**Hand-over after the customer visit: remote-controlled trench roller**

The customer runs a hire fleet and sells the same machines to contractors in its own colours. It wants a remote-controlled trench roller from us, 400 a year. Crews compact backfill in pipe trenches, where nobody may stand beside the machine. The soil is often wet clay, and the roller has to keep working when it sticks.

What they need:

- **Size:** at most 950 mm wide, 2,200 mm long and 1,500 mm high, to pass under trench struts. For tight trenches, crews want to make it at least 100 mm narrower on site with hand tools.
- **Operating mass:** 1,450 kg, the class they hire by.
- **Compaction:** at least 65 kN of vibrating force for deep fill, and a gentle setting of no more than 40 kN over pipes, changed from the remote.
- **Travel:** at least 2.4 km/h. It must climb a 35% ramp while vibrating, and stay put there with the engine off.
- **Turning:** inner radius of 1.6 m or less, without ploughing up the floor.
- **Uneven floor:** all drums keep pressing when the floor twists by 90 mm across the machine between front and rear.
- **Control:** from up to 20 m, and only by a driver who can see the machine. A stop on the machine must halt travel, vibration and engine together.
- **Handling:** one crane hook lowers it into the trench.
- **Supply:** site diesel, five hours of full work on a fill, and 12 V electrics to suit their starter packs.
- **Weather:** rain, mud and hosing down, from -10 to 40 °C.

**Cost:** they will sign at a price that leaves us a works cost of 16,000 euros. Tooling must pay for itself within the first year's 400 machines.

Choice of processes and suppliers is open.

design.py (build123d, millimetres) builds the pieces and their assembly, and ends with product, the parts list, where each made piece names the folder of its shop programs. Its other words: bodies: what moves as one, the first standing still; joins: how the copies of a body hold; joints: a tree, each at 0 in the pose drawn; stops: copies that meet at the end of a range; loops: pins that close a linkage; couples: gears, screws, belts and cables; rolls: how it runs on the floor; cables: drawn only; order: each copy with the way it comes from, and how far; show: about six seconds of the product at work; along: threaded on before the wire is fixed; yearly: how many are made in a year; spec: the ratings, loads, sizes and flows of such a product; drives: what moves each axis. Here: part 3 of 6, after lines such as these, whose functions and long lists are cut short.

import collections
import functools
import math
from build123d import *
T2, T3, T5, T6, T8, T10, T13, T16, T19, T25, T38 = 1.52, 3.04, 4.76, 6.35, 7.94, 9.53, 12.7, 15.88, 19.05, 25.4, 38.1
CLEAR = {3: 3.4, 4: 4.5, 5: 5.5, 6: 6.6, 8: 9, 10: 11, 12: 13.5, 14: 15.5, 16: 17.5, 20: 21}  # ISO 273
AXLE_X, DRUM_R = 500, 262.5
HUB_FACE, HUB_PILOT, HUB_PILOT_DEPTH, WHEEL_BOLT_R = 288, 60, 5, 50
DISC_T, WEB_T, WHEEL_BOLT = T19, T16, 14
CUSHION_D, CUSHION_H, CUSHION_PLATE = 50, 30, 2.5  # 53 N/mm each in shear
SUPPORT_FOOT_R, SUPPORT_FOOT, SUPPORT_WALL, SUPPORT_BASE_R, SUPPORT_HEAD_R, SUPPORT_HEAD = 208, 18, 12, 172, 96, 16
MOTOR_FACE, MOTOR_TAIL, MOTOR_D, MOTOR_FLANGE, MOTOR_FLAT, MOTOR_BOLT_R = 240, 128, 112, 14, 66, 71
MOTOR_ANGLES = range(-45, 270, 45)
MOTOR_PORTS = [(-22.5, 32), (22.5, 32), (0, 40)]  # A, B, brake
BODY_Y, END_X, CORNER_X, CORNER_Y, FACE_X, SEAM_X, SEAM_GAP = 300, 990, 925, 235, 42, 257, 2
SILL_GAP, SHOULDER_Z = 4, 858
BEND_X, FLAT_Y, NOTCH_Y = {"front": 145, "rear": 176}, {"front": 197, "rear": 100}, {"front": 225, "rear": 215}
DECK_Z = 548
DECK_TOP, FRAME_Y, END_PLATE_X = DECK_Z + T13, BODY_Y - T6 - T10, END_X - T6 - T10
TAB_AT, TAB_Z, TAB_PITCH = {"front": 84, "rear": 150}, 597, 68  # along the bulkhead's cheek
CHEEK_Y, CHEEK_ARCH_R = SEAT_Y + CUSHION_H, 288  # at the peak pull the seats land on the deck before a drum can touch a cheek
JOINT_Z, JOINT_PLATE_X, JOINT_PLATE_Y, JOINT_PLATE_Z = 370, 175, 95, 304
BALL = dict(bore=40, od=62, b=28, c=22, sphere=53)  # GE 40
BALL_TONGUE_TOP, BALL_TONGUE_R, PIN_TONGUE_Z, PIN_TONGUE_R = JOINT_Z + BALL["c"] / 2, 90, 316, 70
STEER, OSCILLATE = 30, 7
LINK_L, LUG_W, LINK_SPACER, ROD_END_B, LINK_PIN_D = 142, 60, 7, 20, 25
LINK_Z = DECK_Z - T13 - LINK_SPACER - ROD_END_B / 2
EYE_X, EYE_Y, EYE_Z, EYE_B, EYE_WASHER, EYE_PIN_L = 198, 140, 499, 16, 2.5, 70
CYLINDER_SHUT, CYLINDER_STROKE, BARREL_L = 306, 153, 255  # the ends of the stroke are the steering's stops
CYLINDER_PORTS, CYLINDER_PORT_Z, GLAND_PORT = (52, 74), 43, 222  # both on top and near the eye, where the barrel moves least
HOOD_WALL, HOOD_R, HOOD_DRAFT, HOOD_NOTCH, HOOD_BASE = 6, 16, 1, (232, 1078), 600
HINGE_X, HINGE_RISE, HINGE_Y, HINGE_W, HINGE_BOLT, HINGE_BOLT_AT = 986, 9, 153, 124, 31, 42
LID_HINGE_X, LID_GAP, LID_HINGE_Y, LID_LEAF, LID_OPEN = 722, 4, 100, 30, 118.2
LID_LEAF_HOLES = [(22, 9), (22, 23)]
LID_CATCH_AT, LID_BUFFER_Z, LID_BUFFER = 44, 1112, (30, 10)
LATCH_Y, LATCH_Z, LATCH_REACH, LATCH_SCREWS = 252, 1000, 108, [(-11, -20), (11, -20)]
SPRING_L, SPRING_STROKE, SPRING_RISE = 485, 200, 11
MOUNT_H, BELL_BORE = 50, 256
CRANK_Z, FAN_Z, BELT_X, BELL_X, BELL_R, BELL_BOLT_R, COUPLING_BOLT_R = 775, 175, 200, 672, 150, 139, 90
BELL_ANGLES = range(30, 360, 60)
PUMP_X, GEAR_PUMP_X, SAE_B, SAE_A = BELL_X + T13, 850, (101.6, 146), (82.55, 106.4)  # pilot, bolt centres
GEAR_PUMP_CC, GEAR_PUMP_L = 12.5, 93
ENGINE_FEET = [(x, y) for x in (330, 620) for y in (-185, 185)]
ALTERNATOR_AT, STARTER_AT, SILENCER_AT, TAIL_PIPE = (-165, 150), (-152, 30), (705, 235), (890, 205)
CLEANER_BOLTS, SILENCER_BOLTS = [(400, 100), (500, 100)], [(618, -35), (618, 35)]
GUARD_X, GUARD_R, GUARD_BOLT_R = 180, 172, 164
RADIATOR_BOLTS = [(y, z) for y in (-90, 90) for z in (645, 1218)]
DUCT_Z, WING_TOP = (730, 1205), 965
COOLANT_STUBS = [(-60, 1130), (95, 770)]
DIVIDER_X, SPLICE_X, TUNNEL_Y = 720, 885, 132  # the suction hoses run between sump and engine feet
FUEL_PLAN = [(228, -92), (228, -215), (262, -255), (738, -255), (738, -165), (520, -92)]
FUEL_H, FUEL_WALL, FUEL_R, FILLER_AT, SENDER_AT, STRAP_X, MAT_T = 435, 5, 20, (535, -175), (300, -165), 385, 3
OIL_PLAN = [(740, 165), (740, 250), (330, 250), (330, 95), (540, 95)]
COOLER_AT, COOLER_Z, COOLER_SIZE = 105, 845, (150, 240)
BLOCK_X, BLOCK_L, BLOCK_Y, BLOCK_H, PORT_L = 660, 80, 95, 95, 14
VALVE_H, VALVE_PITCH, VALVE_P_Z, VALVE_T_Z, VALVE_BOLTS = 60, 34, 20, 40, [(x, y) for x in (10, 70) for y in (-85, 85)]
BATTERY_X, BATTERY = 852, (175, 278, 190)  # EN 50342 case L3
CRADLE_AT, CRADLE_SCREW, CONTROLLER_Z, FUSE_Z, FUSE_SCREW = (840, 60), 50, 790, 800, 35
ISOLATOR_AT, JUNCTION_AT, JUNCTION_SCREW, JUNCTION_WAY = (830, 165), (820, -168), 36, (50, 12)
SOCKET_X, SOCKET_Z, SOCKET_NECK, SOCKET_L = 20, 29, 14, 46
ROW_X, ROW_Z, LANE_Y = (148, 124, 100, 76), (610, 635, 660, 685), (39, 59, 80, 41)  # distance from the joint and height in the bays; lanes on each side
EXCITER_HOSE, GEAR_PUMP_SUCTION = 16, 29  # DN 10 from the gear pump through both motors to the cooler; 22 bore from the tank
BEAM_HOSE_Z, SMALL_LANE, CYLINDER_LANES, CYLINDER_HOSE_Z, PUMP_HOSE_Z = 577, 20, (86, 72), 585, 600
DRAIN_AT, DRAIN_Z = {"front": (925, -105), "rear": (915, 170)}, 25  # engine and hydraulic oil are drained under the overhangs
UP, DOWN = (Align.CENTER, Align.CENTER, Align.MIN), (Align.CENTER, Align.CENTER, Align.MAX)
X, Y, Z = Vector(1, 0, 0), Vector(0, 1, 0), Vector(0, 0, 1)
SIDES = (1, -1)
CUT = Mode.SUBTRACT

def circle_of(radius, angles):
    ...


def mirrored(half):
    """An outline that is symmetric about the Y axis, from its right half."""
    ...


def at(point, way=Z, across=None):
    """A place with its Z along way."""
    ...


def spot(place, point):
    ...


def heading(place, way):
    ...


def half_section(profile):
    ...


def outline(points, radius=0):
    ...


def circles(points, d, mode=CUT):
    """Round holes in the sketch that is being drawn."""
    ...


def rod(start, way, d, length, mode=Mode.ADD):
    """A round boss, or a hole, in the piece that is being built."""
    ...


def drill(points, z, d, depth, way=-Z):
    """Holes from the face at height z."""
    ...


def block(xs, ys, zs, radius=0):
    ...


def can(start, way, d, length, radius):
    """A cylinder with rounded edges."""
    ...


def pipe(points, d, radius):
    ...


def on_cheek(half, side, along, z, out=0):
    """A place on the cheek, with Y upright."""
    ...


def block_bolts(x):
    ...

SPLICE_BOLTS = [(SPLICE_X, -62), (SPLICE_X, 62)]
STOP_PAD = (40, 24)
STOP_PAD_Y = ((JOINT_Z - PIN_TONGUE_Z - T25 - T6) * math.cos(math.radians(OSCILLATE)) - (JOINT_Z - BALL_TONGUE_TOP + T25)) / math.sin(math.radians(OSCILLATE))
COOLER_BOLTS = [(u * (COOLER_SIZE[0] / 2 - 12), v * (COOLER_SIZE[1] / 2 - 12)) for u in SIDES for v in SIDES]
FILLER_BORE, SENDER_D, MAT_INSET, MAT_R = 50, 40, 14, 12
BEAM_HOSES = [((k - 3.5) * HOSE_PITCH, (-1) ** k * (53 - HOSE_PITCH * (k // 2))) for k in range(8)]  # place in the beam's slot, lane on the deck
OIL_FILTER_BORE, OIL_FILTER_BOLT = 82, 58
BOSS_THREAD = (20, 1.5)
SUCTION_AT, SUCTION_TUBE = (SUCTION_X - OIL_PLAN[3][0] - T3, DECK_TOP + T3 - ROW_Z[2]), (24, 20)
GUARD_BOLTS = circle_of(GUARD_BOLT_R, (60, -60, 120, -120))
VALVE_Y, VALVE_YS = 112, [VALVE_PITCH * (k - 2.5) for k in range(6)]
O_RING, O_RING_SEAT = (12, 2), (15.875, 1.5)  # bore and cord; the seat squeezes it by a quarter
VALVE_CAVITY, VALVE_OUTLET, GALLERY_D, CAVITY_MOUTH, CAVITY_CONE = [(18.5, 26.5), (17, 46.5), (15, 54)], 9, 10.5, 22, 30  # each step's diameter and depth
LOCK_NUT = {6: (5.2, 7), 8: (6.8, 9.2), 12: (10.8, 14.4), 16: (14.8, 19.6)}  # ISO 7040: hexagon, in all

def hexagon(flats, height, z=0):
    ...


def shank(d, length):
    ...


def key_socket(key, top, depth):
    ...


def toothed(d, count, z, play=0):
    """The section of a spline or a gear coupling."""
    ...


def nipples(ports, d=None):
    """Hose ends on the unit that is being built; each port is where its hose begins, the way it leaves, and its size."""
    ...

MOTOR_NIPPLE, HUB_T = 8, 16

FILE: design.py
def make_travel_motor():
    """Drawn along the axle from the middle of the beam."""
    neck, flange_top = MOTOR_FACE - SUPPORT_HEAD, MOTOR_FACE + MOTOR_FLANGE
    with BuildPart() as motor:
        revolve(half_section([(0, MOTOR_TAIL), (51, MOTOR_TAIL), (54, MOTOR_TAIL + 3), (54, 168), (52, 169), (52, 173), (54, 174), (54, neck - 2), (MOTOR_D / 2 - 0.03, neck), (MOTOR_D / 2 - 0.03, MOTOR_FACE),
                              (82, MOTOR_FACE), (82, flange_top), (50, flange_top), (47, HUB_FACE - HUB_T - 1), (30.05, HUB_FACE - HUB_T - 1),
                              (30.05, 236), (40.05, 236), (40.05, 200), (0, 200)]), Axis.Z)
        add(block((-100, 100), (-100, -MOTOR_FLAT), (MOTOR_FACE, flange_top)), mode=CUT)
        drill(circle_of(MOTOR_BOLT_R, MOTOR_ANGLES), flange_top, CLEAR[10], MOTOR_FLANGE)
        for x, y in MOTOR_PORTS:
            rod((x, y, MOTOR_TAIL), -Z, 15, MOTOR_NIPPLE)
    return motor.part


def make_travel_motor_hub():
    back = HUB_FACE - HUB_T
    with BuildPart() as hub:
        revolve(half_section([(0, 200.05), (40, 200.05), (40, 235.95), (30, 235.95), (30, back), (61, back), (62, back + 1), (62, HUB_FACE), (HUB_PILOT / 2 - 0.03, HUB_FACE),
                              (HUB_PILOT / 2 - 0.03, HUB_FACE + 3), (HUB_PILOT / 2 - 1, HUB_FACE + 4), (0, HUB_FACE + 4)]), Axis.Z)
        drill(circle_of(WHEEL_BOLT_R, range(0, 360, 72)), HUB_FACE, WHEEL_BOLT, HUB_T)
    return hub.part


CUSHION_THREAD = 10


def make_cushion_plate():
    with BuildPart() as plate:
        revolve(half_section([(5, 0), (CUSHION_D / 2 - 0.3, 0), (CUSHION_D / 2 - 0.3, CUSHION_PLATE), (7.8, CUSHION_PLATE), (7.8, CUSHION_THREAD + 1), (0, CUSHION_THREAD + 1), (0, CUSHION_THREAD), (5, CUSHION_THREAD)]), Axis.Z)
    return plate.part


def make_cushion_rubber(height):
    with BuildPart() as rubber:
        rod((0, 0, CUSHION_PLATE), Z, CUSHION_D, height - 2 * CUSHION_PLATE)
        for z, way in ((0, Z), (height, -Z)):
            rod((0, 0, z), way, 15.64, CUSHION_THREAD + 1.02, CUT)
    return rubber.part


def make_ball(bore, sphere, width):
    with BuildPart() as ball:
        Sphere(sphere / 2)
        Box(sphere + 1, sphere + 1, width, mode=Mode.INTERSECT)
        Cylinder(bore / 2, width, mode=CUT)
    return ball.part


LINER_T = 0.5


def make_ball_race():
    with BuildPart() as race:
        Cylinder(BALL["od"] / 2, BALL["c"])
        chamfer(race.edges().filter_by(GeomType.CIRCLE), 0.8)
        Sphere(BALL["sphere"] / 2 + LINER_T + 0.03, mode=CUT)
    return race.part


def make_ball_liner():
    """One of the bearing's two sliding cups."""
    with BuildPart() as liner:
        Sphere(BALL["sphere"] / 2 + LINER_T)
        add(block(*[(-BALL["od"], BALL["od"])] * 2, (LINER_T, BALL["c"] / 2)), mode=Mode.INTERSECT)
        Sphere(BALL["sphere"] / 2 + 0.03, mode=CUT)
    return liner.part


ROD_END_BALL, ROD_END_H, ROD_END_THREAD, LINK_PITCH, LINK_ROD_L = 35.5, 50, 17, 1.5, 75


def make_rod_end():
    """The heavy series for hydraulic cylinders, round a GE 25: 72 kN static, against 25 kN with the machine on the hook."""
    with BuildPart() as body:
        add(can((0, 0, -11.5), Z, 56, 23, 3))
        rod((22, 0, 0), X, 23.9, ROD_END_H - 23)
        add(hexagon(24, 12).moved(at((ROD_END_H - 12, 0, 0), X, Y)))
        rod((ROD_END_H, 0, 0), -X, 16, ROD_END_THREAD, CUT)
        Sphere(ROD_END_BALL / 2 + 0.03, mode=CUT)
        for s in SIDES:
            rod((0, 0, s * 8), Z * s, 42, 10, CUT)
    return body.part


EYE_BALL, PISTON_L, BORE_FROM = 29, 32, 40  # GE 20 in each eye


def eye_seat():
    with BuildPart() as seat:
        Sphere(EYE_BALL / 2 + 0.03)
        for s in SIDES:
            rod((0, 0, s * 5.5), Z * s, 35, 10)
    return seat.part

def make_cylinder_barrel():
    """Along X from its eye."""
    with BuildPart() as barrel:
        add(can((0, 0, -7), Z, 50, 14, 2))
        add(block((16, 30), (-16, 16), (-6, 6)))
        add(can((28, 0, 0), X, 50, BARREL_L - 28, 3))
        rod((BARREL_L - 26, 0, 0), X, 54, 20)
        for x in CYLINDER_PORTS:
            rod((x, 0, 21), Z, 14, CYLINDER_PORT_Z - 21)
        add(pipe([(CYLINDER_PORTS[1], 0, 30), (GLAND_PORT, 0, 30), (GLAND_PORT, 0, 21)], 8, 6))
        rod((-24, 0, 0), -X, 7, 9)  # grease nipple
        rod((BORE_FROM, 0, 0), X, 40, PISTON_L + CYLINDER_STROKE, CUT)
        rod((BORE_FROM, 0, 0), X, 25.1, BARREL_L, CUT)
        add(eye_seat(), mode=CUT)
    return barrel.part


def make_cylinder_rod():
    with BuildPart() as piston:
        add(can((0, 0, -7), Z, 50, 14, 2))
        add(block((-30, -16), (-11, 11), (-6, 6)))
        rod((-28, 0, 0), -X, 25, CYLINDER_SHUT - BORE_FROM - 30)
        rod((BORE_FROM - CYLINDER_SHUT, 0, 0), X, 39.9, PISTON_L)
        rod((24, 0, 0), X, 7, 9)  # grease nipple
        add(eye_seat(), mode=CUT)
    return piston.part


# ---------------------------------------------------------------- bought hood fittings

LEAF_T, KNUCKLE_D, KNUCKLES = 8, 16, 5


def knuckles(first):
    step = HINGE_W / KNUCKLES
    return [(-HINGE_W / 2 + k * step + 0.1, -HINGE_W / 2 + (k + 1) * step - 0.1) for k in range(first, KNUCKLES, 2)]


def make_hinge_frame_leaf():
    """About its pin, which runs along Y. The leaf is cranked over the end plate."""
    face, top = END_PLATE_X - HINGE_X, -HINGE_RISE - SILL_GAP
    with BuildPart() as leaf:
        add(block((face - LEAF_T, face), (-HINGE_W / 2, HINGE_W / 2), (-HINGE_BOLT_AT - 14, top + 4)))
        for a, b in knuckles(0):
            add(block((face - 1, 1), (a, b), (top, top + 4)))
            add(block((-3, 1), (a, b), (top, -4)))
            rod((0, a, 0), Y, KNUCKLE_D, b - a)
        rod((0, -HINGE_W / 2 + 1, 0), Y, 6, HINGE_W - 2)
        for s in SIDES:
            rod((face, s * HINGE_BOLT, -HINGE_BOLT_AT), -X, 8, LEAF_T, CUT)
    return leaf.part


def make_hinge_hood_leaf():
    face = -HOOD_WALL / 2
    with BuildPart() as leaf:
        add(block((face - LEAF_T, face), (-HINGE_W / 2, HINGE_W / 2), (10, HINGE_BOLT_AT + 14)))
        for a, b in knuckles(1):
            add(block((face - 4, face), (a, b), (1, 11)))
            rod((0, a, 0), Y, KNUCKLE_D, b - a)
        rod((0, -HINGE_W / 2, 0), Y, 6.1, HINGE_W, CUT)
        for s in SIDES:
            rod((face, s * HINGE_BOLT, HINGE_BOLT_AT), -X, 8, LEAF_T, CUT)
    return leaf.part


LID_PIN_Z = 5


def lid_leaf(side):
    """The two leaves lie side by side under the lid."""
    with BuildPart() as leaf:
        add(block((0, 30), (side * 0.1, side * LID_LEAF), (0, LID_GAP)))
        rod((0, side * 0.1, LID_PIN_Z), Y * side, 9, LID_LEAF - 0.1)
        drill([(u, side * v) for u, v in LID_LEAF_HOLES], LID_GAP, 4, LID_GAP)
        if side < 0:
            rod((0, -1, LID_PIN_Z), Y, 4, LID_LEAF + 1.1)
            rod((0, LID_LEAF + 0.1, LID_PIN_Z), Y, 7, 1.5)
        else:
            add(block((0, 7), (0, LID_LEAF), (0, 1)), mode=CUT)
            rod((0, 0, LID_PIN_Z), Y, 4.1, LID_LEAF, CUT)
    return leaf.part


def make_lid_hinge_deck_leaf():
    return lid_leaf(-1)


def make_lid_hinge_lid_leaf():
    return lid_leaf(1)


STRIKER_T, MAGNET_NECK, STUD_L = 1.5, 14, 16


def make_lid_magnet():
    with BuildPart() as magnet:
        rod((0, 0, 0), Z, 30, LID_GAP - STRIKER_T)
        rod((0, 0, 0), -Z, NECK_D, MAGNET_NECK)
    return magnet.part


def make_lid_striker():
    with BuildPart() as striker:
        revolve(half_section([*shank(6, STUD_L), (15, 0), (15, STRIKER_T), (0, STRIKER_T)]), Axis.Z)
    return striker.part


def make_lid_knob():
    with BuildPart() as knob:
        rod((0, 0, 0), Z, 14, 8)
        add(can((0, 0, 7), Z, 24, 7, 3))
        drill([(0, 0)], 0, 6, 12, Z)
    return knob.part


def make_lid_buffer():
    with BuildPart() as buffer:
        rod((0, 0, 0), Z, *LID_BUFFER)
        fillet(buffer.edges().sort_by(Axis.Z)[-1], 4)
        rod((0, 0, 0), -Z, 6, STUD_L)
    return buffer.part


SPRING_BALL, SPRING_THREAD, SPRING_TUBE_L, SPRING_END = 10, 7.5, 242, 20


def make_ball_stud():
    with BuildPart() as stud:
        add(hexagon(12, 3.8))
        Cylinder(3.5, SPRING_RISE, align=UP)
        Cylinder(4, SPRING_THREAD, align=DOWN)
        with Locations((0, 0, SPRING_RISE)):
            Sphere(SPRING_BALL / 2)
    return stud.part


def ball_socket(way):
    with BuildPart() as socket:
        rod((0, 0, -3), Z, 16, 10)
        fillet(socket.faces().sort_by(Axis.Z)[-1].edges(), 1.5)
        rod(X * (6 * way), X * way, 9, SPRING_END - 5)
        Sphere(SPRING_BALL / 2 + 0.05, mode=CUT)
    return socket.part


def make_gas_spring_tube():
    """From its ball along -X."""
    with BuildPart() as tube:
        add(can((-SPRING_END, 0, 0), -X, 18, SPRING_TUBE_L, 2))
        add(ball_socket(-1))
        rod((-SPRING_END - 6, 0, 0), -X, 8.1, SPRING_TUBE_L, CUT)
        rod((-SPRING_END - 6, 0, 0), -X, 15.1, SPRING_STROKE + 14, CUT)
    return tube.part


def make_gas_spring_rod():
    """From its ball along X; the piston ends the hood's travel."""
    piston = SPRING_L - SPRING_END - 6 - SPRING_STROKE - 14
    with BuildPart() as plunger:
        rod((SPRING_END, 0, 0), X, 8, piston - SPRING_END + 1)
        rod((piston, 0, 0), X, 15, 10)
        add(ball_socket(1))
    return plunger.part


LATCH_PIN_OUT, LATCH_OPEN, STRAP_T = 13, 60, 14


def make_latch_base():
    """Y is up and Z leaves the bulkhead."""
    with BuildPart() as base:
        with BuildSketch():
            with Locations((0, -8)):
                RectangleRounded(44, 44, 8)
        extrude(amount=5)
        for s in SIDES:
            add(block((s * 15.1, s * 20), (-9, 9), (4, LATCH_PIN_OUT)))
            rod((s * 15.1, 0, LATCH_PIN_OUT), X * s, 18, 4.9)
        rod((-16, 0, LATCH_PIN_OUT), X, 6, 32)
        drill(LATCH_SCREWS, 5, CLEAR[6], 5)
    return base.part


def make_latch_strap():
    """A rubber strap, stretched over the keeper, with a grip at its end."""
    low = LATCH_PIN_OUT - STRAP_T / 2
    with BuildPart() as strap:
        with BuildSketch(Plane.XY.offset(low)):
            add(outline(mirrored([(15, 0), (15, 16), (12, 30), (12, 56), (19, 76), (19, LATCH_REACH + 24)]), 4))
        extrude(amount=STRAP_T, dir=Z)
        rod((-15, 0, LATCH_PIN_OUT), X, STRAP_T, 30)
        add(can((-21, LATCH_REACH + 22, LATCH_PIN_OUT + 4), X, 18, 42, 3))
        rod((-15, 0, LATCH_PIN_OUT), X, 6.1, 30, CUT)
        with BuildSketch(Plane.XY.offset(low)):
            with Locations((0, LATCH_REACH - 2.8)):
                SlotCenterToCenter(4, 13, rotation=90)
        extrude(amount=STRAP_T, mode=CUT)
    return strap.part


def make_latch_keeper():
    with BuildPart() as keeper:
        revolve(half_section([*shank(6, 16), (13, 0), (13, 3), (6, 5), (6, 21), (7.2, 22), (7.2, 23), (5, 25), (0, 25)]), Axis.Z)
    return keeper.part


NECK_D, NECK_L, RECEIVER_BASE, PANEL_NUT = 22, 26, 10, (27, 4)


def make_receiver():
    with BuildPart() as base:
        revolve(half_section([(0, -NECK_L), (NECK_D / 2, -NECK_L), (NECK_D / 2, 0), (39, 0), (39, 4), (35, 8), (27, RECEIVER_BASE), (0, RECEIVER_BASE)]), Axis.Z)
        add(hexagon(20, 15, RECEIVER_BASE - 2))
    return base.part


def make_receiver_dome():
    with BuildPart() as dome:
        for r, mode in ((24, Mode.ADD), (22, CUT)):
            with BuildSketch(Plane.XZ):
                with BuildLine():
                    Polyline((0, RECEIVER_BASE + 2 + r), (0, RECEIVER_BASE), (r, RECEIVER_BASE), (r, RECEIVER_BASE + 2))
                    CenterArc((0, RECEIVER_BASE + 2), r, 0, 90)
                make_face()
            revolve(axis=Axis.Z, mode=mode)
    return dome.part


# ---------------------------------------------------------------- bought engine and pumps, about the crankshaft

FOOT_Z, FOOT_T = DECK_TOP + MOUNT_H - CRANK_Z, 10.5
MANIFOLD_TOP, EXHAUST_END, FLYWHEEL_FACE, BELL_LUG_TOP = 280, (575, -118, 250), 632, 160
PULLEYS = [((0, 0), 55), ((0, FAN_Z), 45), (ALTERNATOR_AT, 30)]
ENGINE_PORTS = {"feed": ((434, 135, 105), X, 8), "return": ((266, 150, 105), -X, 8), "earth": ((278, LANE_Y[0], ROW_Z[1] - CRANK_Z), -X, 11), "plug": ((686, 168, 15), X, 10),
                "glow": ((686, 168, -8), X, 6), "sump": ((556, DRAIN_AT["front"][1], -130), X, 14),
                "top hose": ((232, COOLANT_STUBS[0][0], COOLANT_STUBS[0][1] - CRANK_Z), -X, 28), "bottom hose": ((218, COOLANT_STUBS[1][0], COOLANT_STUBS[1][1] - CRANK_Z), -X, 28)}
ALTERNATOR_POST, SOLENOID_AT = ((354, *ALTERNATOR_AT), X, 6), (-160, 92)
STARTER_PORTS = {"battery": ((520, -204, 6), -Z, 11), "feed": ((554, -204, 33), X, 7), "alternator": ((486, -204, 33), -X, 6), "start": ((550, -198, SOLENOID_AT[1]), -Y, 5)}


def make_engine():
    with BuildPart() as engine:
        for xs, ys, zs, radius in (((270, 582), (-105, 105), (-85, 130), 16), ((290, 560), (-90, 90), (-145, -70), 14), ((272, 578), (-76, 76), (110, 232), 10),
                                   ((268, 575), (-82, 82), (228, 300), 8), ((300, 560), (-46, 46), (290, 345), 15), ((232, 276), (-108, 128), (-70, 150), 14),
                                   ((280, 420), (100, 166), (60, 150), 10), ((330, 540), (78, 124), (240, MANIFOLD_TOP), 9), ((640, 672), (140, 184), (-20, 35), 4)):
            add(block(xs, ys, zs, radius))
        add(can((214, 0, FAN_Z), X, 90, 62, 8))  # water pump
        add(can((400, -100, -20), -Y, 72, 72, 8))  # oil filter
        add(can((531, -80, ENGINE_PORTS["sump"][0][2]), -Y, 20, 35, 2))  # drain banjo
        add(can((520, 0, 340), Z, 40, 20, 4))  # oil filler
        add(can((300, 130, 145), Z, 36, 42, 4))  # stop solenoid
        add(can((385, 130, 145), Z, 36, 42, 4))  # speed solenoid
        for k in range(3):
            x = 335 + 90 * k
            rod((x, -80, EXHAUST_END[2]), -Y, 38, 36)
            rod((x, 64, 295), Z, 16, 32)  # injector
        add(can((305, *EXHAUST_END[1:]), X, 50, EXHAUST_END[0] - 315, 10))
        rod(EXHAUST_END, -X, 64, 14)
        add(pipe([(288, COOLANT_STUBS[0][0], 290), (288, *ENGINE_PORTS["top hose"][0][1:]), Vector(ENGINE_PORTS["top hose"][0]) + X * 4], 28, 20))
        rod((580, 0, 0), X, 2 * BELL_R, BELL_X - 580)
        rod((580, *STARTER_AT), X, 96, 22)
        add(block((604, 632), (-48, 48), (135, BELL_LUG_TOP)))
        add(block((240, 270), (ALTERNATOR_AT[0] + 55, -70), (ALTERNATOR_AT[1] - 12, ALTERNATOR_AT[1] + 12)))
        for x, y in ENGINE_FEET:
            s = math.copysign(1, y)
            add(block((x - 25, x + 25), (s * 150, s * 212), (FOOT_Z, FOOT_Z + FOOT_T)))
            add(block((x - 25, x + 25), (s * 150, s * 160), (FOOT_Z, -44)))
            add(block((x - 25, x + 25), (s * 95, s * 160), (-58, -44)))
        nipples(ENGINE_PORTS.values())
        rod((596, 0, 0), X, BELL_BORE, BELL_X - 596, CUT)
        rod((200, 0, 0), X, 40.1, 400, CUT)
        rod((400, 0, 0), X, 70.1, 30, CUT)
        rod((200, 0, FAN_Z), X, 20.1, 60, CUT)
        rod((240, 0, FAN_Z), X, 50.1, 20, CUT)
        drill(ENGINE_FEET, FOOT_Z + FOOT_T, CLEAR[10], FOOT_T)
        drill(CLEANER_BOLTS, MANIFOLD_TOP, 8, 16)
        drill(SILENCER_BOLTS, BELL_LUG_TOP, 8, 16)
        for y, z in circle_of(BELL_BOLT_R, BELL_ANGLES):
            rod((BELL_X, y, z), -X, 10, 22, CUT)
    return engine.part


def make_crankshaft():
    with BuildPart() as crank:
        rod((BELT_X, 0, 0), X, 40, 405)
        rod((400.05, 0, 0), X, 70, 29.9)
        rod((BELT_X - 9, 0, 0), X, 2 * PULLEYS[0][1], 18)
        rod((600, 0, 0), X, 246, FLYWHEEL_FACE - 600)
        for y, z in circle_of(COUPLING_BOLT_R, BELL_ANGLES):
            rod((FLYWHEEL_FACE, y, z), -X, 8, 18, CUT)
    return crank.part


def make_fan():
    """About the water pump's shaft."""
    with BuildPart() as fan:
        rod((BELT_X - 9, 0, 0), X, 2 * PULLEYS[1][1], 18)
        rod((139, 0, 0), X, 84, 30)
        rod((165, 0, 0), X, 20, 85)
        rod((240.05, 0, 0), X, 50, 19.9)
        with Locations(*[Pos(153, 0, 0) * Rot(60 * k, 0, 0) * Rot(0, 25, 0) * Pos(0, 92, 0) for k in range(6)]):
            Box(3, 108, 56)
    return fan.part


def make_fan_belt():
    loop = [(Vector(a), p, Vector(b), q) for (a, p), (b, q) in zip(PULLEYS, PULLEYS[1:] + PULLEYS[:1])]
    with BuildPart() as belt:
        for gap, mode in ((7, Mode.ADD), (0, CUT)):
            corners = []
            for a, p, b, q in loop:
                out = (b - a).normalized().rotate(Axis.Z, -math.degrees(math.acos((p - q) / (b - a).length)))
                corners += [a + out * (p + gap), b + out * (q + gap)]
            with BuildSketch(Plane.YZ.offset(BELT_X - 5)):
                Polygon(*corners, align=None)
                for centre, r in PULLEYS:
                    circles([centre], 2 * (r + gap), Mode.ADD)
            extrude(amount=10, dir=X, mode=mode)
    return belt.part


def make_alternator():
    with BuildPart() as alternator:
        add(can((218, *ALTERNATOR_AT), X, 110, 122, 12))
        rod((BELT_X - 9, *ALTERNATOR_AT), X, 2 * PULLEYS[2][1], 18)
        rod((BELT_X, *ALTERNATOR_AT), X, 17, 22)
        nipples([ALTERNATOR_POST])
        with Locations(*[Pos(305, *ALTERNATOR_AT) * Rot(30 * k + 15, 0, 0) * Pos(0, 55, 0) for k in range(12)]):
            Box(30, 12, 8, mode=CUT)
    return alternator.part


def make_starter():
    with BuildPart() as starter:
        add(can((450, *STARTER_AT), X, 84, 130, 6))
        add(can((470, *SOLENOID_AT), X, 48, 100, 5))
        add(block((500, 540), (-215, -185), (20, 45), 3))  # the covered plus stud, with three leads on it
        nipples(STARTER_PORTS.values())
    return starter.part


PUMP_SPLINE, DRIVE_SPLINE, PUMP_HUB_AT, PUMP_FLANGE = (22, 13), (16, 9), 636, 14  # SAE B and SAE A shafts


def make_flywheel_flange():
    """Along the crankshaft from the flywheel's face."""
    with BuildPart() as flange:
        Cylinder(104, 10, align=UP)
        Cylinder(42, 24, align=UP)
        extrude(toothed(60, 16, 0, 0.05), 24, mode=CUT)
        drill(circle_of(COUPLING_BOLT_R, BELL_ANGLES), 10, CLEAR[8], 10)
    return flange.part


def make_pump_hub():
    with BuildPart() as hub:
        extrude(toothed(60, 16, 0), 20)
        Cylinder(24, 34, align=UP)
        extrude(toothed(*PUMP_SPLINE, 0), 34, mode=CUT)
    return hub.part


PUMP_PORTS = {"A": ((748, 75, -45), Y, 16), "B": ((748, -75, -45), -Y, 16), "drain": ((815, -75, -45), -Y, 10), "suction": ((815, TUNNEL_Y, -30), -Z, 26)}
DIVIDER_PORTS = {name: ((x, s * (BLOCK_Y + PORT_L), PUMP_HOSE_Z - DECK_TOP), Y * s, PUMP_PORTS[name][2]) for name, x, s in (("A", 15, 1), ("B", 15, -1), ("drain", 66, -1))}
PUMP_COILS = [((760 + PORT_L + 18, s * 62, 95), X, 4) for s in SIDES]
GEAR_PUMP_PORTS = {"pressure": ((905, 56, 0), Y, EXCITER_HOSE), "suction": ((905, -TUNNEL_Y, -27), -Z, GEAR_PUMP_SUCTION)}


def two_bolt_flange(x, size, turn):
    with BuildSketch(Plane.YZ.offset(x)) as flange:
        Circle(size[0] / 2 + 8)
        SlotCenterToCenter(size[1], 32, rotation=turn)
    return flange.sketch


def inlet_elbow(ports):
    """From the pump's side, out and down to its suction hose."""
    x, y, z = ports["suction"][0]
    return pipe([(x, math.copysign(36, y), 15), (x, y, 15), (x, y, z + 2)], SUCTION_TUBE[0], 24)


def make_travel_pump():
    with BuildPart() as pump:
        extrude(two_bolt_flange(PUMP_X, SAE_B, 0), PUMP_FLANGE, dir=X)
        rod((PUMP_X, 0, 0), -X, SAE_B[0] - 0.05, 9.5)
        chamfer(pump.edges().group_by(Axis.X)[0], 1)
        rod((PUMP_X, 0, 0), X, 116, 50)
        add(block((PUMP_X + 40, GEAR_PUMP_X), (-61, 61), (-70, 70), 12))
        add(block((735, 800), (-36, 36), (60, 118), 6))  # servo control
        add(can((760, -90, 95), Y, 36, 180, 4))  # its two coils
        for y, z in ((1, 35), (1, -35), (-1, -35)):
            add(hexagon(24, 18).moved(at((775, y * 59, z), Y * y)))  # relief valves
        add(inlet_elbow(PUMP_PORTS))
        nipples([*PUMP_PORTS.values(), *PUMP_COILS])
        rod((PUMP_X - 10, 0, 0), X, 25.1, GEAR_PUMP_X - PUMP_X + 10, CUT)
        rod((750, 0, 0), X, 80.1, 50, CUT)
        rod((GEAR_PUMP_X, 0, 0), -X, SAE_A[0], 7, CUT)
        for s in SIDES:
            rod((PUMP_X, s * SAE_B[1] / 2, 0), X, CLEAR[12], PUMP_FLANGE, CUT)
            rod((GEAR_PUMP_X, 0, s * SAE_A[1] / 2), -X, 10, 20, CUT)
    return pump.part


def make_travel_pump_shaft():
    """Along the crankshaft; the gear pump's shaft goes into its tail."""
    with BuildPart() as shaft:
        extrude(toothed(*PUMP_SPLINE, PUMP_HUB_AT + 2), 32)
        rod((0, 0, PUMP_HUB_AT + 34), Z, 25, GEAR_PUMP_X - 8 - PUMP_HUB_AT - 34)
        rod((0, 0, 750.05), Z, 80, 49.9)
        extrude(toothed(*DRIVE_SPLINE, GEAR_PUMP_X - 34, 0.03), 30, mode=CUT)
    return shaft.part


def make_gear_pump():
    with BuildPart() as pump:
        extrude(two_bolt_flange(GEAR_PUMP_X, SAE_A, 90), 12, dir=X)
        rod((GEAR_PUMP_X, 0, 0), -X, SAE_A[0] - 0.05, 6)
        add(block((GEAR_PUMP_X + 6, GEAR_PUMP_X + GEAR_PUMP_L), (-42, 42), (-42, 42), 5))
        add(inlet_elbow(GEAR_PUMP_PORTS))
        nipples(GEAR_PUMP_PORTS.values())
        rod((GEAR_PUMP_X - 6, 0, 0), X, 18.1, 77, CUT)
        rod((880, 0, 0), X, 36.1, 27, CUT)
        for s in SIDES:
            rod((GEAR_PUMP_X, 0, s * SAE_A[1] / 2), X, CLEAR[10], 12, CUT)
    return pump.part


def make_gear_pump_shaft():
    with BuildPart() as shaft:
        extrude(toothed(*DRIVE_SPLINE, GEAR_PUMP_X - 32), 26)
        rod((0, 0, GEAR_PUMP_X - 6), Z, 18, 76)
        rod((0, 0, 880.05), Z, 36, 26.9)
    return shaft.part


LUG_T = 5


def make_air_cleaner():
    y, z = 196, 232
    with BuildPart() as cleaner:
        add(can((335, y, z), X, 118, 215, 10))
        add(can((535, y, z), X, 126, 45, 12))
        add(block((382, 518), (86, 176), (MANIFOLD_TOP, MANIFOLD_TOP + LUG_T)))
        add(pipe([(345, y, z + 20), (300, y, z + 20), (300, y, z + 95), (352, 101, z + 95), (352, 101, MANIFOLD_TOP)], 28, 24))
        add(can((440, y, z + 50), Z, 26, 40, 4))  # service indicator
        drill(CLEANER_BOLTS, MANIFOLD_TOP + LUG_T, CLEAR[8], LUG_T)
    return cleaner.part


def make_silencer():
    x, z = SILENCER_AT
    with BuildPart() as silencer:
        add(can((x, -150, z), Y, 128, 300, 14))
        add(block((606, x), (-46, 46), (BELL_LUG_TOP, BELL_LUG_TOP + LUG_T)))
        add(block((x - 40, x), (-46, 46), (BELL_LUG_TOP, z - 40)))
        rod(EXHAUST_END, X, 64, 8)
        rod(EXHAUST_END, X, 40, 85)
        add(pipe([(x, 140, z), (x, TAIL_PIPE[1], z), (800, TAIL_PIPE[1], z), (*TAIL_PIPE, 110), (*TAIL_PIPE, -255)], 38, 40))
        rod((*TAIL_PIPE, -255), Z, 35, 250, CUT)
        drill(SILENCER_BOLTS, BELL_LUG_TOP + LUG_T, CLEAR[8], LUG_T)
    return silencer.part


RADIATOR_X = (94, 128)
RADIATOR_PORTS = [((RADIATOR_X[1] + PORT_L, y, z), X, 28) for y, z in COOLANT_STUBS]
OVERFLOW_PORT = ((118, -138, 1172), -Y, 6)
WALL_X, WING_Y = FACE_X + T6, FLAT_Y["front"] - 4


def duct_form(inset=0):
    """The room between core and bulkhead, with a wing that reaches the left cheek; its inside is open toward both."""
    face, back = WALL_X + 1 - 2 * inset, RADIATOR_X[0] + 2 - inset
    with BuildPart() as form:
        add(block((face, back), (inset - 170, WING_Y - 3 - inset), (DUCT_Z[0] + inset, DUCT_Z[1] - inset)))
        with BuildSketch(Plane.XY.offset(DUCT_Z[0] + inset)):
            Polygon((face, 150), (back, 150), (back, 168 + inset), (RADIATOR_X[1] - inset, 168 + inset), (150 - inset, 270), (face + 88, WING_Y + 88), (face, WING_Y), align=None)
        extrude(amount=WING_TOP - DUCT_Z[0] - 2 * inset, dir=Z)
    return form.part


def make_radiator():
    """In the frame's coordinates; its shroud reaches over the fan, and its duct to the bulkhead keeps the hot air out of the bay."""
    fan = (RADIATOR_X[1], 0, CRANK_Z + FAN_Z)
    with BuildPart() as radiator:
        add(duct_form())
        add(duct_form(2), mode=CUT)
        add(block((RADIATOR_X[0] - 10, RADIATOR_X[1]), (-166, 166), (745, 795), 8))
        add(block((RADIATOR_X[0] - 10, RADIATOR_X[1]), (-166, 166), (1105, 1158), 8))
        add(block(RADIATOR_X, (-160, 160), (787, 1113)))
        rod(fan, X, 316, GUARD_X - fan[0])
        for y, z in GUARD_BOLTS:
            rod((GUARD_X, y, fan[2] + z), -X, 18, 14)
            rod((GUARD_X, y, fan[2] + z), -X, 6, 12, CUT)
        rod(Vector(fan) + X, X, 310, GUARD_X - fan[0], CUT)
        with Locations((RADIATOR_X[0], 0, fan[2])), GridLocations(1, 20, 1, 15):
            Box(12, 8, 290, mode=CUT)
        add(can((OVERFLOW_PORT[0][0], -104, 1146), Z, 42, 38, 4))  # cap
        nipples([*RADIATOR_PORTS, OVERFLOW_PORT])
        for y, z in RADIATOR_BOLTS:
            edge = min(DUCT_Z, key=lambda edge: abs(edge - z))
            add(block((WALL_X + 2, WALL_X + 8), (y - 12, y + 12), (z, edge + math.copysign(1, edge - z))))
            rod((WALL_X, y, z), X, 22, 18)
            rod((WALL_X, y, z), X, 8, 16, CUT)
    return radiator.part


VESSEL_OUT, VESSEL_PORT_Z = 36, 10
VESSEL_PORTS = [((s * 10, VESSEL_PORT_Z, VESSEL_OUT + 43), Z, 8) for s in SIDES]


def make_vessel(d, length):
    """A filter, pump or bottle that hangs by one bolt; Y is up and Z leaves the bracket."""
    with BuildPart() as vessel:
        add(block((-24, 24), (-12, 26), (0, VESSEL_OUT + 29), 4))
        add(can((0, -6, VESSEL_OUT), -Y, d, length, 8))
        nipples(VESSEL_PORTS)
        rod((0, 0, 0), Z, 8, 14, CUT)
    return vessel.part


EAR_T = 8


def make_flow_divider(rear):
    """Shares oil between an axle's motors, and gathers the axle's hoses. The rear one carries the valve block; the front one feeds the cylinders crosswise."""
    ports = [(y, BEAM_HOSE_Z) for _, y in BEAM_HOSES] + [(s * y, ROW_Z[0]) for s in SIDES for y in (SMALL_LANE, *LANE_Y[1:])] + [(0, ROW_Z[0])]
    ports += [(0, ROW_Z[1])] if rear else [(s * y, CYLINDER_HOSE_Z) for s in SIDES for y in CYLINDER_LANES]
    with BuildPart() as divider:
        add(block((0, BLOCK_L), (-BLOCK_Y, BLOCK_Y), (0, BLOCK_H)))
        add(block((22, BLOCK_L - 22), (-BLOCK_Y - 24, BLOCK_Y + 24), (0, EAR_T)))
        nipples([((-PORT_L, y, z - DECK_TOP), -X, 0) for y, z in ports], 13)
        drill(block_bolts(0), EAR_T, CLEAR[8], EAR_T)
        if rear:
            drill(VALVE_BOLTS, BLOCK_H, 8, 16)
            drill([(BLOCK_L / 2, y) for y in VALVE_YS], BLOCK_H, VALVE_OUTLET, 30)
        else:
            nipples(DIVIDER_PORTS.values())
    return divider.part


SPLICE_H = 36
SPLICE_PORTS = {"harness": (-18, -32, 12), "feed": (-22, -12, 7), "start": (-9, -12, 5), "right coil": (8, -16, 4), "receiver": (20, -30, 5),
                "left coil": (8, 8, 4), "lift pump": (-23, 6, 4), "glow": (-23, 20, 6), "engine": (-12, 34, 10)}


def make_splice_box():
    with BuildPart() as box:
        add(block((-32, 32), (-48, 48), (0, SPLICE_H), 4))
        add(block((-12, 12), (-72, 72), (0, LUG_T)))
        nipples([((x, y, SPLICE_H + PORT_L), Z, d) for x, y, d in SPLICE_PORTS.values()])
        drill([(0, y) for _, y in SPLICE_BOLTS], LUG_T, CLEAR[8], LUG_T)
    return box.part


# ---------------------------------------------------------------- bought parts of the tank bay

COIL_H, FITTING_L = 66, 22


CARTRIDGE_THREAD = 10


def cartridge_section():
    """It is waisted at both galleries, so that oil passes round it to the next; its seals lie on the two lands."""
    middle, nose = (d / 2 - 0.02 for d, _ in VALVE_CAVITY[1:])
    return half_section([(0, -53), (nose, -53), (nose, -48), (4.5, -48), (4.5, -34), (middle, -34), (middle, -28), (4.5, -28), (4.5, -14), (9, -14), (9, -CARTRIDGE_THREAD), (10, -CARTRIDGE_THREAD), (10, 0), (0, 0)])


def make_bypass_valve():
    with BuildPart() as valve:
        revolve(cartridge_section(), Axis.Z)
        add(hexagon(24, 9))
        add(can((0, 0, 9), Z, 20, 30, 2))
        add(hexagon(13, 8, 39))  # sets the relief
    return valve.part


def make_cartridge_valve():
    with BuildPart() as valve:
        revolve(cartridge_section(), Axis.Z)
        add(hexagon(24, 9))
        add(can((0, 0, 9), Z, 32, 44, 3))
        rod((0, 0, 53), Z, 12, COIL_H - 53)  # its plug
    return valve.part


def make_o_ring():
    with BuildPart() as ring:
        Torus(sum(O_RING) / 2, O_RING[1] / 2)
    return ring.part


def make_port_plug():
    with BuildPart() as plug:
        revolve(half_section([*shank(12, 10), (8.5, 0), (8.5, 3), (0, 3)]), Axis.Z)
        extrude(key_socket(6, 3, 7), 7, mode=CUT)
    return plug.part


def make_port_fitting():
    with BuildPart() as fitting:
        revolve(half_section([*shank(12, 10), (7, 0), (7, FITTING_L), (0, FITTING_L)]), Axis.Z)
        add(hexagon(17, 7))
        Hole(3.5)
    return fitting.part


def barbed_neck(hole, wall):
    """It is pushed through a hole, and its lip catches behind the wall."""
    r = hole / 2
    return half_section([(0, 0), (r - 0.1, 0), (r - 0.1, -wall - 0.1), (r + 0.5, -wall - 0.7), (r - 1, -wall - 5), (0, -wall - 5)])


FILLER_THREAD, FILLER_H, FILLER_GASKET = (60, 6, 18), 26, (2, 1.6)  # S60 x 6; the gasket free and fitted


def make_filler_neck():
    """Spun into the tank's top until its flange welds."""
    r, bore = FILLER_THREAD[0] / 2, FILLER_BORE / 2 - 3
    with BuildPart() as neck:
        revolve(half_section([(bore, -FUEL_WALL), (bore + 2.9, -FUEL_WALL), (bore + 2.9, 0), (38, 0), (38, 4), (r, 4), (r, FILLER_H), (bore, FILLER_H)]), Axis.Z)
    return neck.part


def make_filler_gasket():
    with BuildPart() as gasket:
        Cylinder(FILLER_THREAD[0] / 2, FILLER_GASKET[0], align=DOWN)
        Hole(FILLER_BORE / 2 - 4)
    return gasket.part


def make_filler_cap():
    """Drawn from the seat of its gasket."""
    d, _, length = FILLER_THREAD
    with BuildPart() as cap:
        add(can((0, 0, -length), Z, 78, length + 7, 4))
        with PolarLocations(40, 10):
            Cylinder(4, 3 * length, mode=CUT)
        drill([(0, 0)], 0, d, length)
    return cap.part


SENDER_PORTS = [((-40, y, 14), -X, 8) for y in (-10, 10)] + [((40, 0, 14), X, 3)]


def make_fuel_sender():
    with BuildPart() as sender:
        add(can((0, 0, 0), Z, 56, 26, 3))
        revolve(barbed_neck(SENDER_D, FUEL_WALL), Axis.Z)
        rod((0, 0, 0), -Z, 30, FUEL_H - 20)
        nipples(SENDER_PORTS)
    return sender.part


OIL_FILTER_PORTS = {"suction": ((-58, 0, 40), -X, 26), "return": ((0, 0, 84), Z, 20), "temperature": ((58, 0, 40), X, 3)}


def make_oil_filter():
    with BuildPart() as unit:
        add(can((0, 0, 4), Z, 88, 66, 8))
        with BuildSketch():
            Circle(47)
            SlotCenterToCenter(2 * OIL_FILTER_BOLT, 24, rotation=90)
            circles([(0, s * OIL_FILTER_BOLT) for s in SIDES], CLEAR[8])
        extrude(amount=10)
        rod((0, 0, 0), -Z, OIL_FILTER_BORE - 2, 230)
        nipples(OIL_FILTER_PORTS.values())
    return unit.part


def make_breather():
    with BuildPart() as breather:
        revolve(half_section([*shank(20, 12), (0, 0)]), Axis.Z)
        add(hexagon(26, 10))
        add(can((0, 0, 10), Z, 48, 42, 8))
    return breather.part


def make_sight_glass():
    with BuildPart() as glass:
        revolve(half_section([*shank(BOSS_THREAD[0], 10), (14, 0), (14, 2), (9, 2), (9, 8), (0, 10)]), Axis.Z)
        add(hexagon(24, 6, 2))
    return glass.part


DRAIN_NIPPLE_L, DRAIN_PORT = 28, ((-32, 0, DRAIN_Z), -X, 14)
SUCTION_ELBOW = [(0, 0, -T3), (0, 0, OIL_PLAN[3][1] - LANE_Y[1]), (40, 0, OIL_PLAN[3][1] - LANE_Y[1])]


def make_drain_nipple():
    with BuildPart() as nipple:
        revolve(half_section([*shank(BOSS_THREAD[0], 10), (7, 0), (7, DRAIN_NIPPLE_L), (0, DRAIN_NIPPLE_L)]), Axis.Z)
        add(hexagon(22, 6))
        Hole(5)
    return nipple.part


def make_drain_elbow():
    """It passes through the deck, so that a can stands under its plug."""
    with BuildPart() as elbow:
        add(hexagon(27, 8))
        add(can((0, 0, 4), Z, 24, DRAIN_Z + 8, 3))
        rod((0, 0, 0), -Z, NECK_D, NECK_L)
        rod(DRAIN_PORT[0], X, DRAIN_PORT[2], -DRAIN_PORT[0][0])
        rod(DRAIN_PORT[0], X, 10, 5 - DRAIN_PORT[0][0], CUT)
        drill([(0, 0)], -NECK_L, 11, NECK_L + DRAIN_Z + 6, Z)
        drill([(0, 0)], -NECK_L, 16, 14, Z)
    return elbow.part


def make_drain_plug():
    with BuildPart() as plug:
        revolve(half_section([*shank(16, 12), (11, 0), (11, 5), (0, 5)]), Axis.Z)
        extrude(key_socket(8, 5, 8), 8, mode=CUT)
    return plug.part


def make_suction_elbow():
    """The gear pump draws straight from the tank."""
    with BuildPart() as elbow:
        add(pipe(SUCTION_ELBOW, SUCTION_TUBE[0], 24))
        add(pipe(SUCTION_ELBOW, SUCTION_TUBE[1], 24), mode=CUT)
    return elbow.part


COOLER_T = 50
COOLER_PORTS = [((x, COOLER_SIZE[1] / 2 + PORT_L, COOLER_T / 2), Y, d) for x, d in ((45, 20), (-45, EXCITER_HOSE), (0, 10))]  # out; in from the valves and from the case drains
COOLER_PLUG = ((0, 25 + PORT_L, COOLER_T + 40), Y, 3)


def make_oil_cooler():
    """With its electric fan; Y is up and Z leaves the bulkhead."""
    with BuildPart() as cooler:
        with BuildSketch():
            RectangleRounded(*COOLER_SIZE, 5)
        extrude(amount=COOLER_T)
        with GridLocations(1, 14, 1, 13):
            Box(104, 6, 16, mode=CUT)
        rod((0, 0, COOLER_T), Z, 144, 30)
        rod((0, 0, COOLER_T + 4), Z, 136, 30, CUT)
        rod((0, 0, COOLER_T), Z, 52, 48)
        with Locations(*[Pos(0, 0, COOLER_T + 16) * Rot(0, 0, 60 * k) * Rot(30, 0, 0) * Pos(44, 0, 0) for k in range(6)]):
            Box(42, 28, 2)
        nipples([*COOLER_PORTS, COOLER_PLUG])
        drill(COOLER_BOLTS, 0, 8, 14, Z)
    return cooler.part


BATTERY_POSTS, BATTERY_ROD_L = [(-62, s * 115) for s in SIDES], 225


def make_battery():
    w, length, h = BATTERY
    with BuildPart() as battery:
        with BuildSketch():
            RectangleRounded(w, length, 6)
        extrude(amount=h)
        with Locations(*[(math.copysign(w / 2, x), math.copysign(length / 2, y), h) for x, y in BATTERY_POSTS]):
            Box(104, 104, 44, mode=CUT)
        for x, y in BATTERY_POSTS:
            rod((x, y, h), -Z, 26, 23)
    return battery.part


def make_panel_unit(profile):
    """A switch, socket or instrument for a 22 mm panel mount."""
    with BuildPart() as unit:
        revolve(half_section([(0, -NECK_L), (NECK_D / 2, -NECK_L), (NECK_D / 2, 0), *profile]), Axis.Z)
    return unit.part


PANEL_UNITS = {"Display": [(30, 0), (30, 16), (28, 18), (25, 18), (25, 16), (0, 16)], "Cable socket": [(15, 0), (15, 4), (12, 4), (12, 18), (9, 18), (9, 10), (0, 10)],
               "Key switch": [(15, 0), (15, 8), (12, 11), (4, 11), (4, 20), (9, 24), (9, 36), (0, 38)], "Stop button": [(15, 0), (15, 10), (10, 10), (10, 20), (20, 22), (20, 28), (14, 34), (0, 36)]}
TRANSMITTER = (84, 136, 52)


def make_cradle():
    with BuildPart() as cradle:
        with BuildSketch():
            RectangleRounded(TRANSMITTER[0] + 8, TRANSMITTER[1] + 8, 12)
        extrude(amount=30)
        with BuildSketch(Plane.XY.offset(10)):
            RectangleRounded(TRANSMITTER[0] + 0.6, TRANSMITTER[1] + 0.6, 8)
        extrude(amount=20, mode=CUT)
        drill([(0, s * CRADLE_SCREW) for s in SIDES], 10, 6, 10)
    return cradle.part

def make_transmitter():
    with BuildPart() as unit:
        with BuildSketch():
            RectangleRounded(*TRANSMITTER[:2], 8)
        extrude(amount=TRANSMITTER[2] - 14)
        add(block((0, 34), (-56, 56), (TRANSMITTER[2] - 15, TRANSMITTER[2])), mode=CUT)  # solar cells
        for y in (-40, 40):
            add(can((-20, y, TRANSMITTER[2] - 20), Z, 16, 20, 5))  # travel and steering sticks
    return unit.part


FUSE_PORTS = [((s * 20, 30 + PORT_L, 16), Y, 6) for s in SIDES]


def make_fuse_box():
    with BuildPart() as box:
        add(block((-48, 48), (-30, 30), (0, 32), 3))
        nipples(FUSE_PORTS)
        drill([(s * FUSE_SCREW, 0) for s in SIDES], 0, 6, 12, Z)
    return box.part


def make_controller_socket():
    """With its plug on. It faces down, and its cable hangs in a drip loop."""
    with BuildPart() as socket:
        revolve(half_section([(0, -SOCKET_NECK), (NECK_D / 2, -SOCKET_NECK), (NECK_D / 2, 0), (15, 0), (15, 4), (11.5, 4), (11.5, 9), (14, 9), (14, 26), (12, 28), (12, 40), (8, SOCKET_L), (0, SOCKET_L)]), Axis.Z)
    return socket.part


ISOLATOR_H, JUNCTION_H = 36, 30
ISOLATOR_PORTS = {"battery": ((16, 0, -ISOLATOR_H - PORT_L), -Z, 11), "starter": ((-18, 0, -ISOLATOR_H - PORT_L), -Z, 11), "fuse box": ((-30 - PORT_L, 0, -18), -X, 5)}
JUNCTION_PLUG = ((45 + PORT_L, 0, 16), X, 12)
JUNCTION_TOP = [((10 * k - 35, 0, JUNCTION_H + PORT_L), Z, 3) for k in range(8)]
JUNCTION_UNDER = [((10 * k - 20, 0, -PORT_L), -Z, 3) for k in range(5)]


def make_battery_isolator():
    """It hangs under the console by its neck, with its key above."""
    with BuildPart() as isolator:
        add(block((-30, 30), (-22, 22), (-ISOLATOR_H, 0), 4))
        rod((0, 0, 0), Z, NECK_D, 14)
        rod((0, 0, 14), Z, 10, 8)
        add(block((-10, 10), (-3, 3), (20, 40), 2))
        nipples(ISOLATOR_PORTS.values())
    return isolator.part


def make_junction_box():
    """It parts the controller's second cable into the single leads of the tank bay."""
    with BuildPart() as box:
        add(block((-45, 45), (-26, 26), (0, JUNCTION_H), 3))
        nipples([JUNCTION_PLUG, *JUNCTION_TOP, *JUNCTION_UNDER])
        drill([(s * JUNCTION_SCREW, 0) for s in SIDES], 0, 6, 12, Z)
    return box.part


STANDOFF_L = 8


def make_standoff():
    with BuildPart() as standoff:
        add(hexagon(5.5, STANDOFF_L))
        Cylinder(1.5, 6, align=DOWN)
        drill([(0, 0)], STANDOFF_L, 3, 6)
    return standoff.part


# ---------------------------------------------------------------- putting it together

PLACES, BODIES, RESTS, ORDER = collections.defaultdict(list), {"rear frame": []}, {}, []
JOINS, JOINTS, LOOP_PINS, STOPS, COUPLES, DRIVES, WHEELS = ([] for _ in range(7))
HALVES = {"front": Location(), "rear": Rot(0, 0, 180)}
HERE, FLIP = Location(), Rot(180, 0, 0)
SCREWS_USED, NUTS_USED = {}, {}


def xyz(vector):
    return [round(v, 4) for v in vector]


def upright(y, thickness=0):
    """For a plate that is drawn in X and Z and lies from y outward."""
    return Pos(0, y + thickness * (y > 0), 0) * Plane.XZ.location


def on_top(points, z, place=HERE):
    return [place * Pos(x, y, z) for x, y in points]


def side_name(half, side):
    return "left" if (side > 0) == (half == "front") else "right"


class Bench:
    """A group of copies and the steps that bring them together. Places and ways are given in the bench's own coordinates."""

    def __init__(self, name, place, body, steps=None):
        self.name, self.place, self.body, self.steps = name, place, body, [] if steps is None else steps

    def copy(self, piece, place=HERE, body=None):
        PLACES[piece].append(self.place * place)
        name = f"{piece}-{len(PLACES[piece])}"
        BODIES.setdefault(body or self.body, []).append(name)
        return name

    def step(self, names, way=Z, travel=50, then=()):
        """Seen from their place outward, they go so far that way, and then make the further moves."""
        way = heading(self.place, way).normalized()
        how = {"path": [xyz(way * travel), *(xyz(heading(self.place, move)) for move in then)]} if then else {"from": xyz(way), "travel": travel}
        self.steps.append({"put": names, **(how if any("put" in step for step in self.steps) else {})})
        return names

    def put(self, piece, place=HERE, way=None, travel=50, body=None, then=(), **joins):
        """One copy, along its own Z unless a way is given; each keyword is a join and names what the copy is joined to."""
        name, = self.step([self.copy(piece, place, body)], way or heading(place, Z), travel, then)
        JOINS.extend([name, other, kind] for kind, others in joins.items() for other in ([others] if isinstance(others, str) else others))
        return name

    def several(self, piece, places, travel, body=None, then=()):
        """Copies that come along their own Z, in one step for each direction."""
        steps = collections.defaultdict(list)
        for place in places:
            steps[tuple(round(v, 4) + 0 for v in heading(place, Z))].append(self.copy(piece, place, body))
        return [name for way, names in steps.items() for name in self.step(names, way, travel, then)]

    def screws(self, kind, d, length, places, body=None, then=()):
        SCREWS_USED[f"{kind} M{d}x{length}"] = kind, d, length
        return self.several(f"{kind} M{d}x{length}", places, length + 2, body, then)

    def nuts(self, d, places, body=None, then=()):
        NUTS_USED[f"Lock nut M{d}"] = d
        return self.several(f"Lock nut M{d}", places, LOCK_NUT[d][1] + (4 if then else d), body, then)

    def bolts(self, kind, d, length, places, grip, body=None):
        self.screws(kind, d, length, places, body)
        self.nuts(d, [place * Pos(0, 0, -grip) * FLIP for place in places], body)

    def aside(self, name, place=HERE, body=None):
        return Bench(name, self.place * place, body or self.body)

    def take(self, group, way=Z, travel=50, then=()):
        self.steps.append({"group": group.name, "steps": group.steps})
        self.step(["@" + group.name], way, travel, then)

    def joint(self, name, kind, on, point, axis, **more):
        JOINTS.append({"name": name, "type": kind, "on": on, "moves": name, "at": xyz(spot(self.place, point)), "axis": xyz(heading(self.place, axis)), **more})


def axle(side):
    """The middle of a half's axle, with Y up and Z outward on that side."""
    return at((AXLE_X, 0, DRUM_R), Y * side, -X * side)


def cushion(bench, place, kind="Cushion", height=CUSHION_H):
    bench.step([bench.copy(f"{kind} plate", place), bench.copy(f"{kind} rubber", place), bench.copy(f"{kind} plate", place * Pos(0, 0, height) * FLIP)], heading(place, Z), 15)


# The same pads, welded against gauges, locate the largest L3 battery, and the fuel tank under its rounded edge
BAY_STOPS = [*[(BATTERY_X, s * (BATTERY[1] + STOP_PAD[1] + 0.4) / 2, 0) for s in SIDES], *[(BATTERY_X + s * (BATTERY[0] + STOP_PAD[1] + 0.4) / 2, 60, 90) for s in SIDES],
             (FUEL_PLAN[0][0] + 8.7 - STOP_PAD[1] / 2, -180, 90), (FUEL_PLAN[3][0] - 8.7 + STOP_PAD[1] / 2, -210, 90)]


def weld_frame(half):
    frame = Bench(f"{half} half", HALVES[half], f"{half} frame", ORDER if half == "rear" else None)
    deck = frame.put(f"{half.title()} deck", Pos(0, 0, DECK_Z))
    plate = frame.put("Joint plate", Plane.YZ.offset(JOINT_PLATE_X).location, -Z, 30, weld=deck)
    end = frame.put(f"{half.title()} end plate", Plane.YZ.offset(END_PLATE_X).location, X, 30, weld=deck)
    for s in SIDES:
        frame.put("Inner cheek", upright(s * CHEEK_Y, T13), Y * s, 30, weld=[deck, plate])
        frame.put("Outer cheek", upright(s * CHEEK_Y, T13), -Z, 200, weld=[deck, end])
        frame.put("Cylinder spacer", Pos(EYE_X, s * EYE_Y, EYE_Z + EYE_B / 2), -Z, 30, weld=deck)
        frame.put("Side frame", upright(s * FRAME_Y, T10), Y * s, 30, weld=deck)
        frame.put("Bulkhead tab", on_cheek(half, s, TAB_AT[half], DECK_TOP, -T6 - T10), Z, 30, weld=deck)
    reach = LINK_SPACER + ROD_END_B / 2
    for z, seams in ((LINK_Z - reach - T13, plate), (LINK_Z + reach, [plate, deck])):
        frame.put(*(("Short link lug", Pos(LINK_L, 0, z)) if half == "front" else ("Long link lug", Pos(0, 0, z))), -X, 30, weld=seams)
    if half == "front":
        tongue = frame.put("Pin tongue", Pos(0, 0, PIN_TONGUE_Z), -X, 30, weld=plate)
        for s in SIDES:
            pad = frame.put("Stop pad", Pos(0, s * (STOP_PAD_Y - STOP_PAD[1] / 2), PIN_TONGUE_Z + T25), weld=tongue)
            STOPS.append({"joint": "oscillation", "at": s * OSCILLATE, "between": [pad, "Ball tongue-1"]})
    else:
        frame.put("Ball tongue", Pos(0, 0, BALL_TONGUE_TOP - T25), -X, 30, weld=plate)
        for x, y, turn in BAY_STOPS:
            frame.put("Stop pad", Pos(x, y, DECK_TOP) * Rot(0, 0, turn), weld=deck)
    return frame
